We want to add a six-foot folding wooden rule to our range, the zigzag kind that carpenters carry in a trouser pocket. They open as much as the job needs, hold it out over a gap or up a wall, and read it one-handed. It reads to 72 in, in sixteenths, along both edges of both faces, and fully open it has to be right within 1 mm. Folded, it should be no more than 225 mm long, 20 mm wide and 60 mm thick, and weigh under 180 g.

What annoys people about cheap ones is that they go floppy. Held by its end section, fully open and on edge, ours has to stay straight. Held out flat it may droop, but nothing may break. Any joint should also stay at whatever angle it's set to, with two sections hanging beyond it. I'd like a section to swing with a finger, under 5 N at its far end, but if that fights with staying straight, straight wins. People will also yank on it, so allow for a 100 N pull along its length. Each joint should last 20,000 swings, in sawdust and the odd shower.

We plan on 200,000 a year. We're a hand-tool maker, used to both wood and pressed metal, but we have no dies for pressing marks into wood, and won't be getting any for this. The numerals get printed on afterwards, so leave those to us.

**Design reasoning**

**What the joints have to carry**

At about 150 g the rule weighs 1.47 N over 1.83 m, or 0.80 N/m. Held by its end section, 1.68 m hangs beyond the first joint: 0.80 x 1.68² / 2 = 1.13 N m. Held on edge, this turns the joint about its pivot; held flat, it bends the joint open. Two sections hanging at an angle need only 0.80 x 0.305² / 2 = 0.04 N m. A swing under 5 N at the end section's tip, 152 mm out, allows 0.76 N m. That is less than 1.13, so the two wishes conflict, and straightness wins.

**1. Twelve slats, pivots 6 in apart**

- An 8 in pitch needs nine slats. With room for a joint plate beyond each pivot, they fold to at least 244 mm, over the 225 limit.
- A 4 in pitch needs eighteen, which stack to about 76 mm, over the 60 limit.
- Six inches gives 203.2 mm folded, and every pivot falls on a whole inch.

Each slat runs 25.4 mm past its pivot. The joint plate reaches only 20.6 mm, so its face is hidden when the rule is open, and the upper slat's marks run to its end, where the lower slat's take over.

**2. A spring detent, because friction alone would be stiff all the way round**

A plain tight rivet would need 1.13 N m of friction at every angle, or 7.4 N at 152 mm for the whole swing. Instead, one steel plate at each joint carries a raised boss and the other a matching socket. They meet at every half turn, open and folded. In between, the boss slides on flat steel under about 75 N. At a friction of 0.15 and a mean radius near 9 mm this gives 0.10 N m. With the slats at right angles, the boss bears only near the pivot, at about 5.5 mm, which leaves 0.06 N m: still enough for two slats, and easy to swing.

**3. Lugs far from the pivot carry the lock**

The boss's flanks act on a lever of 11 mm. Alone they would let go at 75 N x 1.35 x 11 mm = 1.1 N m, which leaves no margin; 1.35 is the tangent of a 45° ramp plus friction. So the boss plate also has two lugs, 17.7 mm out, with 45° ramps that wedge in slots in the socket plate. They leave the slots at 67 N x 1.35 x 17.7 mm = 1.6 N m.

The ramps seat while the plates' faces are still 0.05 mm apart, so the spring takes up wear. The boss is 0.5 mm high and the lugs 0.38 mm, so the lugs swing clear.

**4. The lugs also set the length**

Each plate has 0.05 mm of play each way on the rivet, so two slats could shift by 0.1 mm. Over eleven joints that is ±1.1 mm, outside the target before any wear. The lugs' square inner sides stand 0.02 mm from the slots after plating, which cuts the play to ±0.22 mm. The spans between the lugs and between the slots must each hold ±0.025 mm, so both are gauged.

**5. A leaf spring inside the boss**

Making the plates themselves springy would need hardened steel, which can't be crimped onto wood. A separate leaf, 28.4 x 7.2 x 0.8 mm, lies in the hollow back of the boss and in a shallow well in the wood. Its tips push on the boss and its middle on the rivet's collar, so the force closes within the joint.

Its rate is estimated at 67 N/mm, to be measured on first samples. Fitted 0.68 mm from free it gives 45 N, and after the 0.45 mm lift 75 N. Bending stress across the hole is 37.5 N x 14.2 mm / 0.52 mm³ = 1,020 MPa, in strip of about 1,400 MPa. The hole is oval to ease the notch.

**6. Slats of hard maple, 15.9 x 3.4 mm**

Maple is hard and stiff, and wood hardly moves along its grain, so the grain runs lengthwise. The boss end sets the thickness: 1.3 mm for the spring's well, 1.0 mm for the rivet head's counterbore, and 1.1 mm of wood between. Any extra thickness is multiplied by twelve in the stack.

**7. Plates that grip like a dovetail**

Screws or pins through 3.4 mm wood would cut into the scale. Instead, each plate is a channel of 0.4 mm C45 strip. Its flanges close over slat edges bevelled at 14°, so it can't lift. Four prongs press into pilots to stop it sliding. At 100 N they bear on 4 x 1.6 x 0.65 = 4.2 mm², or 24 MPa, against about 50 MPa for dry maple along the grain.

**8. Ends that measure**

Bare end grain would wear and shift the zero. A brass cap on each end has its outer face on the 0 or 72 in line. The wood under it is thinned so that the cap lies flush. Both its legs carry ticks, stamped 0.2 mm deep: with a plain inner leg, that face would lack its sixteenths over a quarter inch at each end. Two stakes in the inner leg hold the cap to the wood. They stand 3 mm either side of the middle, 0.8 mm clear of the nearest tick; at 4.7 mm they would cut into one.

**Making the pieces**

- Slats: planed, then routed and drilled, with both pivots of a middle slat in one set-up. With no marking dies, the ticks are routed as vees 0.15 mm deep. Then lacquered.
- Socket and boss plates: 2.2 million of each a year, so progressive dies. This asks for one thickness and 45° emboss walls. Flanges stay square until assembly; the plates are brass-plated.
- Leaf spring: pierced, trimmed and bent from hardened strip, stress-relieved and oiled. It isn't plated, which could embrittle it.
- Rivet: cold-headed C10C with a hollow tail, brass-plated.
- Washer and caps: stamped from C260 brass.

No piece is a catalogue part; strip, wire, lacquer and grease are bought.

**Putting it together**

1. Fit and stake the caps on the two end slats.
2. At each boss end, push the rivet through from the outer face, add spring and boss plate, press the prongs home and crimp the flanges.
3. Crimp a socket plate on each socket end. Grease the plates.
4. Start with the last slat. Lower the next one over its rivet, add the washer, and roll the tail to a fixed height. That height sets the preload: 0.05 mm is worth 3 N.
5. Repeat, with the finished slats swung aside so that the anvil reaches the rivet's head.
6. Open the rule and check its length.

**Check against the brief**

- Folded size: met. 203.2 mm long, 15.9 wide, and 50.8 thick over the rivets, against 225, 20 and 60.
- Mass: met, at 150 to 160 g against 180: some 83 g of wood and 70 to 75 g of metal.
- Sixteenths on both edges of both faces: met. The ticks run on from the wood over both legs of each cap.
- Length within 1 mm: to be tested. Joint play takes ±0.22 mm as drawn, and up to ±0.5 mm if every pair of plates is at its loose limit. At the tight limit a pair would bind by 0.01 mm, so such plates must be paired by gauge. Pivot spacing, the plates' seats and the wood's movement in damp share the rest; their tolerances have still to be set.
- Straight on edge: open. The joints hold by calculation, 1.6 N m against 1.13, or 1.2 at 160 g. The first joint gives by 0.1 to 0.3° before it holds. But the slats themselves bend: 0.80 N/m x (1.68 m)⁴ / (8 x 12.6 GPa x 1,130 mm⁴) puts the tip some 55 mm down, a little less for the overlaps. The buyer must say how much sag still counts as straight; wider slats would reduce it.
- Held flat without breaking: to be tested. At the boss pivot the wood alone would see 1.13 N m / 12 mm³ = 94 MPa, against about 109 at rupture. The channel takes most of the bending, at an estimated 300 to 360 MPa, which is high for unhardened strip: a guaranteed yield strength above this, or thicker strip, must be settled before release. The rule droops a long way, and the first joint opens by about 0.3°.
- Any angle with two slats beyond: met away from the detents, at least 0.06 N m against 0.04; missed within a few degrees of one, where the joint snaps home. Any spring detent does this, so it is a question for the buyer before release: may a joint refuse to stay that close to straight or folded?
- Swing under 5 N: missed. Leaving the detent takes 10.5 N at an end slat's tip and 9 N at a middle slat's. This is the price of decision 3.
- 100 N pull: to be tested. The prongs hold, but the pull lands on one lug, which hangs on its two ramps: 100 N / 0.9 mm² = 110 MPa in shear, with bending and edge pressure on top, both yet to be worked out.
- 20,000 swings: to be tested. The spring's life is estimated at 30,000; wear of the unhardened lugs and slots is unknown.
- Damp and sawdust: to be tested. Lacquer, plating and grease protect the joint, but nothing seals it.

design.py (build123d, millimetres) builds the pieces and their assembly, and ends with product, the parts list, where each made piece names the folder of its shop programs. Its other words: bodies: what moves as one, the first standing still; joins: how the copies of a body hold; joints: a tree, each at 0 in the pose drawn; flexible: thin and springy; stops: copies that meet at the end of a range; followers: pushed along until they touch; springs: their two ends; order: each copy with the way it comes from, and how far; show: about six seconds of the product at work; stands: false if it is held, hung or bolted down; set: formed after fitting; yearly: how many are made in a year; spec: the ratings, loads, sizes and flows of such a product.

FILE: design.py
"""Six-foot zigzag folding rule: twelve maple slats on eleven riveted spring joints."""
from math import cos, radians, sin, tan

from build123d import *


# Slats
INCH = 25.4
SLATS = 12
PITCH = 6 * INCH  # pivot to pivot, and pivot to the face of a cap
OVERHANG = INCH  # wood beyond a pivot
WIDTH, THICK = 5 / 8 * INCH, 3.4
END_R = 50
OPEN_ANGLE = 26.5

# Graduation; divisions count from a pivot along the slat
DIVISION = INCH / 16
TICKS = {16: WIDTH / 2, 8: 6, 4: 4.8, 2: 3.8, 1: 2.8}  # every so many divisions: length from the edge
TICK_DEPTH = 0.15
UNDER_PLATE, ON_CAP = 12, 4  # divisions that a plate and a cap cover
SPAN, BEYOND = round(PITCH / DIVISION), round(OVERHANG / DIVISION)
MIDDLE_FACE = range(UNDER_PLATE + 1, SPAN + BEYOND)
END_INNER_FACE = range(UNDER_PLATE + 1, SPAN - ON_CAP)
END_OUTER_FACE = range(1 - BEYOND, SPAN - ON_CAP)

# Joint plates, of cold-rolled carbon strip, soft enough to crimp
SHEET, BEND_R = 0.4, 0.6
PLATING = 0.005
PLATE_L, FLANGE_L = 41.2, 38
FLANGE_H, FLANGE_R = 2.5, 2  # the straight part, and its corners
BEND_Y = WIDTH / 2 - SHEET - BEND_R
BEVEL = 14  # the flanges lean in over the wood
DENT_PITCH, DENT_W, DENT_DEPTH = 7.4, 1, 0.1  # left by the crimping jaws
BOSS_L, BOSS_W, LIFT = 29, 7, 0.5  # flat top and height; the boss houses the spring and carries the swing
SOCKET_RELIEF = 0.1  # deeper than the boss
SOCKET_L, SOCKET_W, SOCKET_H = BOSS_L - 2 * SOCKET_RELIEF, BOSS_W - 2 * SOCKET_RELIEF, LIFT + SOCKET_RELIEF
PRONGS = [(x, y) for x in (-6.5, 6.5) for y in (-5.6, 5.6)]  # burst through the plate into the wood
PRONG_BORE, PRONG_H, PRONG_SIDES = 1.2, 0.65, 8  # a faceted point leaves corners that bite
PIVOT_HOLE = 2.3

# Lock: the lugs' 45 degree ramps wedge between the slots' ends and square the joint; their inner sides fix its length.
# Greased, it lets go at about 1.6 N m, and so bears the whole rule held out on edge
LUG_X, LUG_L, LUG_W, LUG_H = 17.7, 3.6, 1.6, 0.38  # lower than the boss, so that they swing clear
FACE_GAP = 0.05  # the ramps seat before the faces do, so that the spring takes up wear
STROKE = LIFT - FACE_GAP
LUG_GAP = 0.02 + 2 * PLATING  # at the slot's middle before plating; the spans between the lugs and between the slots are held to +-0.025
LUG_LEAD = 0.1  # the die's roll-over and tumbling break the edges by as much as the rivet's play
SLOT_L, SLOT_TAPER, SLOT_NOSE_R, SLOT_R = LUG_L - 2 * FACE_GAP, 10, 5, 0.2  # it widens toward both ends
SLOT_APEX = LUG_X - LUG_W / 2 - LUG_GAP + SLOT_NOSE_R * (1 / cos(radians(SLOT_TAPER)) - 1)
SLOT_IN, SLOT_OUT = SLOT_APEX - SLOT_L / 2 * tan(radians(SLOT_TAPER)), LUG_X + LUG_W / 2 + SLOT_R
SLOT_CORNERS = [(SLOT_IN, -SLOT_L / 2), (SLOT_OUT, -SLOT_L / 2), (SLOT_OUT, SLOT_L / 2), (SLOT_IN, SLOT_L / 2)]  # punched with SLOT_R

# Leaf spring: 45 N locked, 75 N with the boss lifted out. It lies within the boss's hollow
SPRING_L, SPRING_W, SPRING_T = 28.4, 7.2, 0.8  # widest at the hole, where the moment is greatest
SPRING_CORNERS = [(1.3, SPRING_W / 2, 1.5), (4, 1.6, 5), (SPRING_L / 2, 0.5, 0.4)]  # x, y, radius of shoulder, neck and tip
EYE_SIDE_R, EYE_END_R, EYE_TAPER = 2.5, 0.7, 35  # its hole is oval to ease the notch, and ends within the rivet's collar
EYE_Y = PIVOT_HOLE / 2 + EYE_SIDE_R * (1 / cos(radians(EYE_TAPER)) - 1)
EYE_X = EYE_Y / tan(radians(EYE_TAPER))
EYE_CORNERS = [(EYE_X, 0, EYE_END_R), (0, EYE_Y, EYE_SIDE_R), (-EYE_X, 0, EYE_END_R), (0, -EYE_Y, EYE_SIDE_R)]
SPRING_FLAT, SPRING_BEND_R = 11, 4  # knees so far out that the wings stay on their tips
SPRING_ANGLE, SPRING_FREE = 5, 4.5  # each wing as fitted, and how much further when free
WING = (SPRING_L - SPRING_FLAT) / 2
SPRING_BOW = WING * sin(radians(SPRING_ANGLE))
SPRING_Z = SHEET - LIFT + SPRING_BOW + SPRING_T  # its far side, from the face of the boss plate

# Rivet and washer: the collar bears on the spring, and the head catches the lower slat when the joint is pried
PLAY = 0.1
TRAVEL = STROKE + 0.2  # until the head meets the wood
WASHER_D, WASHER_T = 6.4, 0.5
HEAD_D, HEAD_H, HEAD_R, HEAD_SEAT = 6.2, 0.6, 0.2, 1  # and the depth of its counterbore
COLLAR_D, COLLAR_L = 4, SHEET + THICK - HEAD_SEAT + TRAVEL - SPRING_Z
SHANK_D, TAIL_BORE, TAIL_LEAD = PIVOT_HOLE - PLAY, 1.5, 0.2
GRIP = SPRING_Z + FACE_GAP + SHEET + THICK  # collar to roll; the press's stop sets it, and with it the preload
ROLL_D, ROLL_H = 3.2, 0.35

# Seat of a plate in the wood
SEAT_Y = BEND_Y + BEND_R * tan(radians(90 + BEVEL) / 2)  # where the bevel meets the inner face
SEAT_X, RUNOUT_R = FLANGE_L / 2 + 0.5, 30  # where the bevel runs out
POCKET_L, POCKET_W, POCKET_DEPTH = 38.4, 8.2, SOCKET_H  # it clears the lugs; its floor backs the socket under the washer
WELL_L, WELL_W, WELL_D, WELL_DEPTH = 30, 5.4, 8, 1.3  # no more than the spring's wings and middle need
PIN_HOLE, PRONG_DEPTH = 1.5, 0.8  # pilots for stakes and prongs, 0.1 tight on these
SHANK_HOLE, COLLAR_HOLE = 2.8, 4.5
COUNTERBORE = 6.7

# End cap
CAP_L, CAP_BEND_R = 7.2, 0.4
TONGUE_L = CAP_L + 0.2  # to the shoulder, so that the cap seats on the end grain alone
MARK_W, MARK_DEPTH = 0.45, 0.2
STAKES = [(4.4, y) for y in (-3, 3)]  # from the measuring face, and clear of the ticks
STAKE_D, STAKE_H = 0.7, 0.4
STAKE_DEPTH = 0.5  # in the wood
TIP_CHAMFER = 0.3  # on the wood, clear of the cap's bends

# Places on a slat, whose origin lies midway between its pivots
FLIP = Rot(0, 180, 0)
SEAT = Pos(PITCH / 2, 0, -THICK / 2)  # the pivot on the inner face, z into the wood
OUTER = Pos(0, 0, THICK)  # from a seat to the other face
PLATE = SEAT * Pos(0, 0, -SHEET)
TIP = Pos(-PITCH / 2, 0, 0)


def tick_length(n):
    return next(length for every, length in TICKS.items() if n % every == 0)


def engrave(face, divisions):
    """Cuts the ticks along both edges of one face."""
    side = TICK_DEPTH * 2**0.5
    for length in TICKS.values():
        with Locations(*[face * Pos(-n * DIVISION, y, 0) for n in divisions if tick_length(n) == length for y in (-WIDTH / 2, WIDTH / 2)]):
            Box(side, 2 * length, side, rotation=(0, 45, 0), mode=Mode.SUBTRACT)


def seat_cutter():
    """What is routed away for one plate: both bevels and the prongs' pilots."""
    with BuildPart() as cutter:
        for y, depth, taper in (SEAT_Y, THICK, -BEVEL), (BEND_Y, 1, 45):  # the bevel, then room for the flange's bend
            with BuildSketch():
                with Locations((OVERHANG - SEAT_X, y + RUNOUT_R)):
                    SlotCenterToCenter(2 * OVERHANG, 2 * RUNOUT_R)
            extrude(amount=depth, taper=taper)
        mirror(about=Plane.XZ)
        with BuildSketch():
            with Locations(*PRONGS):
                Circle(PIN_HOLE / 2)
        extrude(amount=PRONG_DEPTH)
    return cutter.part


def pocket_cutter():
    """What a socket plate's seat takes besides: room for the socket, the shank's hole and the washer's counterbore."""
    with BuildPart() as cutter:
        with BuildSketch():
            SlotOverall(POCKET_L, POCKET_W)
        extrude(amount=POCKET_DEPTH)
        with Locations(OUTER):
            for diameter, depth in (SHANK_HOLE, THICK), (COUNTERBORE, WASHER_T):
                Cylinder(diameter / 2, depth, align=(Align.CENTER, Align.CENTER, Align.MAX))
    return cutter.part


def well_cutter():
    """What a boss plate's seat takes besides: room for the spring, the collar's hole and the head's counterbore."""
    with BuildPart() as cutter:
        with BuildSketch():
            SlotOverall(WELL_L, WELL_W)
            Circle(WELL_D / 2)
        extrude(amount=WELL_DEPTH)
        with Locations(OUTER):
            for diameter, depth in (COLLAR_HOLE, THICK), (COUNTERBORE, HEAD_SEAT):
                Cylinder(diameter / 2, depth, align=(Align.CENTER, Align.CENTER, Align.MAX))
    return cutter.part


def jointed_strip(start):
    """A planed strip from x = start, with a seat and a crowned end."""
    end = PITCH / 2 + OVERHANG
    with BuildPart() as strip:
        with BuildSketch():
            with Locations((end - END_R, 0)):
                Circle(END_R)
                Rectangle(end - END_R - start, WIDTH, align=(Align.MAX, Align.CENTER))
            Rectangle(2 * end, WIDTH, mode=Mode.INTERSECT)
        extrude(amount=THICK / 2, both=True)
        add(SEAT * seat_cutter(), mode=Mode.SUBTRACT)
    return strip.part


def capped_strip():
    """An end slat before its pivot is bored. The tongue lets the cap lie flush."""
    with BuildPart() as slat:
        add(jointed_strip(TONGUE_L - PITCH / 2))
        with Locations(TIP * Pos(SHEET, 0, 0)):
            Box(TONGUE_L - SHEET, WIDTH, THICK - 2 * SHEET, align=(Align.MIN, Align.CENTER, Align.CENTER))
        chamfer(slat.faces().sort_by(Axis.X)[0].edges().filter_by(Axis.Y), TIP_CHAMFER)
        with Locations(*[TIP * Pos(x, y, SHEET - THICK / 2) for x, y in STAKES]):
            Cylinder(PIN_HOLE / 2, 2 * STAKE_DEPTH, mode=Mode.SUBTRACT)
        engrave(SEAT, END_INNER_FACE)
        engrave(SEAT * OUTER, END_OUTER_FACE)
    return slat.part


def make_first_slat():
    with BuildPart() as slat:
        add(capped_strip())
        add(SEAT * pocket_cutter(), mode=Mode.SUBTRACT)
    return slat.part


def make_middle_slat():
    half = jointed_strip(0)
    with BuildPart() as slat:
        add([half, FLIP * half])
        add(SEAT * pocket_cutter(), mode=Mode.SUBTRACT)
        add(FLIP * SEAT * well_cutter(), mode=Mode.SUBTRACT)
        engrave(SEAT, MIDDLE_FACE)
        engrave(FLIP * SEAT, MIDDLE_FACE)
    return slat.part


def make_last_slat():
    with BuildPart() as slat:
        add(capped_strip())
        add(SEAT * well_cutter(), mode=Mode.SUBTRACT)
    return slat.part


def emboss(length, width, height):
    """A flat top with round ends, and walls at 45 degrees."""
    with BuildPart() as form:
        with BuildSketch():
            SlotOverall(length + 2 * height, width + 2 * height)
        extrude(amount=height, taper=45)
    return form.part


def channel(lean):
    """Flanges, web and prongs of both plates. z = 0 faces the other plate; the wood lies on z = SHEET."""
    with BuildPart() as plate:
        with BuildSketch(Plane.YZ):
            with BuildLine():
                bend = CenterArc((BEND_Y, SHEET + BEND_R), BEND_R + SHEET / 2, -90, 90 + lean)
                PolarLine(bend @ 1, FLANGE_H, 90 + lean)
            trace(line_width=SHEET)
        extrude(amount=FLANGE_L / 2, both=True)
        outside = plate.faces().sort_by(SortBy.AREA)[-2:].sort_by(Axis.Y)[-1]
        fillet(plate.edges().filter_by(GeomType.LINE).group_by(Axis.Z)[-2], FLANGE_R)
        if lean == BEVEL:
            with BuildSketch(Plane(outside.center(), x_dir=(1, 0, 0), z_dir=outside.normal_at())):
                with GridLocations(DENT_PITCH, 0, 2, 1):
                    Rectangle(DENT_W, DENT_W)
            extrude(amount=-DENT_DEPTH, mode=Mode.SUBTRACT)
        mirror(about=Plane.XZ)
        with BuildSketch():
            with BuildLine():
                end = ThreePointArc((FLANGE_L / 2, -BEND_Y), (PLATE_L / 2, 0), (FLANGE_L / 2, BEND_Y))
                Polyline(end @ 1, (0, BEND_Y), (0, -BEND_Y), end @ 0)
            make_face()
            mirror(about=Plane.YZ)
        extrude(amount=SHEET)
        for diameter, mode in (PRONG_BORE + SHEET, Mode.ADD), (PRONG_BORE, Mode.SUBTRACT):
            with BuildSketch():
                with Locations(*PRONGS):
                    RegularPolygon(diameter / 2, PRONG_SIDES)
            extrude(amount=SHEET + PRONG_H, mode=mode)
    return plate.part


def make_socket_plate(lean=BEVEL):
    socket = emboss(SOCKET_L, SOCKET_W, SOCKET_H)
    with BuildPart() as plate:
        add([channel(lean), Pos(0, 0, SHEET) * socket])
        add(socket, mode=Mode.SUBTRACT)
        Hole(PIVOT_HOLE / 2)
        with BuildSketch() as slot:
            Polygon(*SLOT_CORNERS, (SLOT_APEX, 0), align=None)
            fillet(slot.vertices().sort_by(Axis.Y)[2], SLOT_NOSE_R)
            mirror(about=Plane.YZ)
        extrude(amount=SHEET, mode=Mode.SUBTRACT)
    return plate.part


def make_boss_plate(lean=BEVEL):
    with BuildPart() as forms:
        add(emboss(BOSS_L, BOSS_W, LIFT))
        with BuildSketch(Plane.YZ.offset(LUG_X), Plane.YZ.offset(-LUG_X)):  # lock lugs: square sides, ramps at the ends
            Trapezoid(LUG_L, LUG_H, 45, align=(Align.CENTER, Align.MIN))
        extrude(amount=LUG_W / 2, both=True)
    with BuildPart() as plate:
        add([channel(lean), FLIP * forms.part])
        add(Pos(0, 0, SHEET) * FLIP * forms.part, mode=Mode.SUBTRACT)
        chamfer(plate.edges().filter_by(Axis.Y).group_by(Axis.Z)[0], LUG_LEAD)
        Hole(PIVOT_HOLE / 2)
    return plate.part


def make_leaf_spring():
    """As fitted: the middle lies on the rivet's collar at z = 0, the tips press on the back of the boss."""
    knee, z = SPRING_FLAT / 2, SPRING_T / 2
    tip = knee + WING * cos(radians(SPRING_ANGLE))
    with BuildPart() as spring:
        with BuildSketch(Plane.XZ):
            with BuildLine():
                FilletPolyline((-tip, z + SPRING_BOW), (-knee, z), (knee, z), (tip, z + SPRING_BOW), radius=SPRING_BEND_R + z)
            trace(line_width=SPRING_T)
        extrude(amount=SPRING_W / 2, both=True)
        with BuildSketch():
            with BuildLine():
                FilletPolyline((0, SPRING_W / 2), *[(x, y) for x, y, _ in SPRING_CORNERS], (SPRING_L / 2, 0), radius=[r for _, _, r in SPRING_CORNERS])
                mirror(about=Plane.XZ)
                mirror(about=Plane.YZ)
            make_face()
            with BuildLine():
                FilletPolyline(*[(x, y) for x, y, _ in EYE_CORNERS], radius=[r for _, _, r in EYE_CORNERS], close=True)
            make_face(mode=Mode.SUBTRACT)
        extrude(amount=SPRING_BOW + 2 * SPRING_T, mode=Mode.INTERSECT)
    return spring.part


def make_rivet(tail=0):
    """z = 0 bears on the spring. The hollow tail is rolled over the washer, or before that stands out by `tail`, with a lead-in."""
    floor, top, head = GRIP - WASHER_T, GRIP + tail, -COLLAR_L - HEAD_H
    with BuildPart() as rivet:
        with BuildSketch(Plane.XZ) as half:
            with BuildLine():
                Polyline((TAIL_BORE / 2, top), (TAIL_BORE / 2, floor), (0, floor), (0, head), (HEAD_D / 2, head), (HEAD_D / 2, -COLLAR_L),
                         (COLLAR_D / 2, -COLLAR_L), (COLLAR_D / 2, 0), (SHANK_D / 2, 0), (SHANK_D / 2, top), close=tail > 0)
                if not tail:
                    Line((SHANK_D / 2, top), (ROLL_D / 2, top))
                    SagittaArc((ROLL_D / 2, top), (TAIL_BORE / 2, top), -ROLL_H)
            make_face()
            fillet(half.vertices().group_by(Axis.X)[-1], HEAD_R)
            if tail:
                chamfer(half.vertices().group_by(Axis.Y)[-1].sort_by(Axis.X)[-1], TAIL_LEAD)
        revolve(axis=Axis.Z)
    return rivet.part


def make_washer():
    with BuildPart() as washer:
        with BuildSketch():
            Circle(WASHER_D / 2)
            Circle(PIVOT_HOLE / 2, mode=Mode.SUBTRACT)
        extrude(amount=WASHER_T)
    return washer.part


# The cap's ticks as (x, y, length); they stop one thickness short of its edges
MARKS = [(n * DIVISION, side * (WIDTH - SHEET - tick_length(n)) / 2, tick_length(n) - SHEET) for n in range(1, ON_CAP + 1) for side in (-1, 1)]


def make_end_cap(staked=True):
    """x = 0 is the measuring face. Ticks on both legs, stakes in the lower."""
    z = (THICK - SHEET) / 2
    with BuildPart() as cap:
        with BuildSketch(Plane.XZ):
            with BuildLine():
                FilletPolyline((CAP_L, z), (SHEET / 2, z), (SHEET / 2, -z), (CAP_L, -z), radius=CAP_BEND_R + SHEET / 2)
            trace(line_width=SHEET)
        extrude(amount=WIDTH / 2, both=True)
        for x, y, length in MARKS:
            with Locations((x, y, THICK / 2), (x, y, -THICK / 2)):
                Box(MARK_W, length, 2 * MARK_DEPTH, mode=Mode.SUBTRACT)
        if staked:
            for level, mode in (SHEET, Mode.ADD), (0, Mode.SUBTRACT):
                with Locations(*[(x, y, level - THICK / 2) for x, y in STAKES]):
                    Cone(STAKE_D / 2 + STAKE_H, STAKE_D / 2, STAKE_H, align=(Align.CENTER, Align.CENTER, Align.MIN), mode=mode)
    return cap.part


# The stack, from the zero end on top downward. Joint k lies under slat k.
LAST = SLATS - 1
JOINTS = range(1, SLATS)
STEP = THICK + 2 * SHEET + FACE_GAP
OVER = Rot(180, 0, 0)
slat_at = [Pos(0, 0, THICK / 2 + STROKE + (SLATS - k) * STEP) * Rot(0, 0, 0 if k % 2 else 180) for k in JOINTS]
socket_at = [place * PLATE for place in slat_at]
boss_at = [place * Pos(0, 0, -FACE_GAP) * OVER for place in socket_at]
boss_at[-1] *= Pos(0, 0, STROKE) * Rot(0, 0, -OPEN_ANGLE)
rivet_at = [place * Pos(0, 0, SHEET + THICK - GRIP) for place in socket_at]
last_at = boss_at[-1] * PLATE.inverse()

if __name__ == "__main__":
    middle_slat, socket_plate, boss_plate = make_middle_slat(), make_socket_plate(), make_boss_plate()
    leaf_spring, rivet, washer, end_cap = make_leaf_spring(), make_rivet(), make_washer(), make_end_cap()
    assembly = Compound(children=[
        slat_at[0] * make_first_slat(),  # First slat-1
        *[place * middle_slat for place in slat_at[1:]],  # Middle slat
        last_at * make_last_slat(),  # Last slat-1
        *[place * socket_plate for place in socket_at],  # Socket plate
        *[place * boss_plate for place in boss_at],  # Boss plate
        *[place * Pos(0, 0, SPRING_Z) * OVER * leaf_spring for place in boss_at],  # Leaf spring
        *[place * rivet for place in rivet_at],  # Rivet
        *[place * Pos(0, 0, SHEET + THICK - WASHER_T) * washer for place in socket_at],  # Washer
        *[place * TIP * end_cap for place in (slat_at[0], last_at)],  # End cap
    ])

wood = dict(enumerate(["First slat-1", *[f"Middle slat-{k}" for k in range(1, LAST)], "Last slat-1"], 1))
caps = {1: ("End cap-1", slat_at[0]), SLATS: ("End cap-2", last_at)}
UP, DOWN = [0, 0, 1], [0, 0, -1]


def body(k):
    # Rivet and washer aren't fast to the upper slat: the spring draws them onto it, and friction turns them with it
    above = [f"Boss plate-{k - 1}", f"Leaf spring-{k - 1}"] if k > 1 else [caps[k][0]]
    below = [f"Socket plate-{k}", f"Rivet-{k}", f"Washer-{k}"] if k < SLATS else [caps[k][0]]
    return [wood[k], *above, *below]


def plates(k):
    """The plate that moves, then the one that it rides on. The lowest slat of the folded stack stands still."""
    return [f"Boss plate-{k}", f"Socket plate-{k}"] if k == LAST else [f"Socket plate-{k}", f"Boss plate-{k}"]


def joint(k):
    """It turns all round, with a detent each half turn, and lugs and boss lift it by STROKE on the way. Only prying lifts it further."""
    on, moves, axis, seated = (k, k + 1, DOWN, -STROKE) if k == LAST else (k + 1, k, UP, 0)
    return {"name": f"joint {k}", "type": "turn-slide", "on": f"slat {on}", "moves": f"slat {moves}", "at": socket_at[k - 1].position,
            "axis": axis, "range": [seated, seated + TRAVEL], "holds_by": plates(k)}


def fitted_slat(k):
    """Each slat is fitted out before it joins the stack. The rivet goes in first, and centres the spring while the plate is crimped."""
    steps = [{"put": [wood[k]]}]
    if k in caps:
        steps += [{"put": [caps[k][0]], "from": -Plane(caps[k][1]).x_dir, "travel": 10}]
    if k > 1:
        steps += [{"put": [f"{piece}-{k - 1}"], "from": way, "travel": 10} for piece, way in (("Rivet", DOWN), ("Leaf spring", UP), ("Boss plate", UP))]
    if k < SLATS:
        steps += [{"put": [f"Socket plate-{k}"], "from": DOWN, "travel": 10}]
    return steps


product = {
    "name": "Six-foot folding wooden rule",
    "yearly": 200000,
    "pieces": {
        "First slat": {"folder": "first_slat", "material": "maple", "finish": "maple"},
        "Middle slat": {"folder": "middle_slat", "material": "maple", "finish": "maple"},  # each would bear its own numbers
        "Last slat": {"folder": "last_slat", "material": "maple", "finish": "maple"},
        "Socket plate": {"folder": "socket_plate", "material": "steel C45", "finish": "brass", "set": True},
        "Boss plate": {"folder": "boss_plate", "material": "steel C45", "finish": "brass", "set": True},
        "Leaf spring": {"folder": "leaf_spring", "material": "spring steel", "finish": "blackened steel", "flexible": True},
        "Rivet": {"folder": "rivet", "material": "cold-heading steel C10C", "finish": "brass", "set": True},
        "Washer": {"folder": "washer", "material": "brass C260", "finish": "brass"},
        "End cap": {"folder": "end_cap", "material": "brass C260", "finish": "brass", "set": True},
    },
    "bodies": {f"slat {k}": body(k) for k in (*reversed(JOINTS), SLATS)},
    "joins": [*[[f"Socket plate-{k}", wood[k], "crimp"] for k in JOINTS],
              *[[f"Boss plate-{k}", wood[k + 1], "crimp"] for k in JOINTS],
              *[[f"Rivet-{k}", f"Washer-{k}", "stake"] for k in JOINTS],
              *[[cap, wood[k], "stake"] for k, (cap, _) in caps.items()]],
    "joints": [joint(k) for k in reversed(JOINTS)],
    "stops": [{"joint": f"joint {k}.slide", "at": joint(k)["range"][1], "between": [f"Rivet-{k}", wood[k + 1]]} for k in JOINTS],
    "followers": [{"joint": f"joint {k}.slide", "between": plates(k), "toward": -1} for k in JOINTS],
    # Each spring bears on the rivet's collar with its middle and on the boss plate with both tips; one tip is named
    "springs": [{"copy": f"Leaf spring-{k}", "from": [f"slat {k}", rivet_at[k - 1].position],
                 "to": [f"slat {k + 1}", (boss_at[k - 1] * Pos(SPRING_L / 2, 0, SHEET - LIFT)).position]} for k in JOINTS],

    # The plates are greased, and each rivet is rolled with the lower slats swung aside for the anvil
    "order": [*fitted_slat(SLATS),
              *[step for k in reversed(JOINTS) for step in (
                  {"group": f"slat {k}", "steps": fitted_slat(k)},
                  {"put": [f"@slat {k}"], "from": UP, "travel": 15},
                  {"put": [f"Washer-{k}"], "from": UP, "travel": 10})]],

    "show": [{"move": {f"joint {LAST}.turn": OPEN_ANGLE - 180}, "seconds": 2},
             {"move": {"joint 1.turn": 180}, "seconds": 1.5},
             {"move": {f"joint {k}.turn": 180 if k % 2 else -180 for k in JOINTS[1:-1]}, "seconds": 1.6}],
    "stands": False,
    "spec": {"size": [203, None, None], "grams": 150,
             "loads": [{"on": wood[SLATS], "newtons": 100, "way": -Plane(last_at).x_dir, "at": last_at.position},  # a hard pull along the rule
                       {"on": wood[SLATS], "newtons": 7.4, "way": DOWN, "at": (last_at * TIP).position}]},  # bends a joint as the whole rule does, held out flat
}
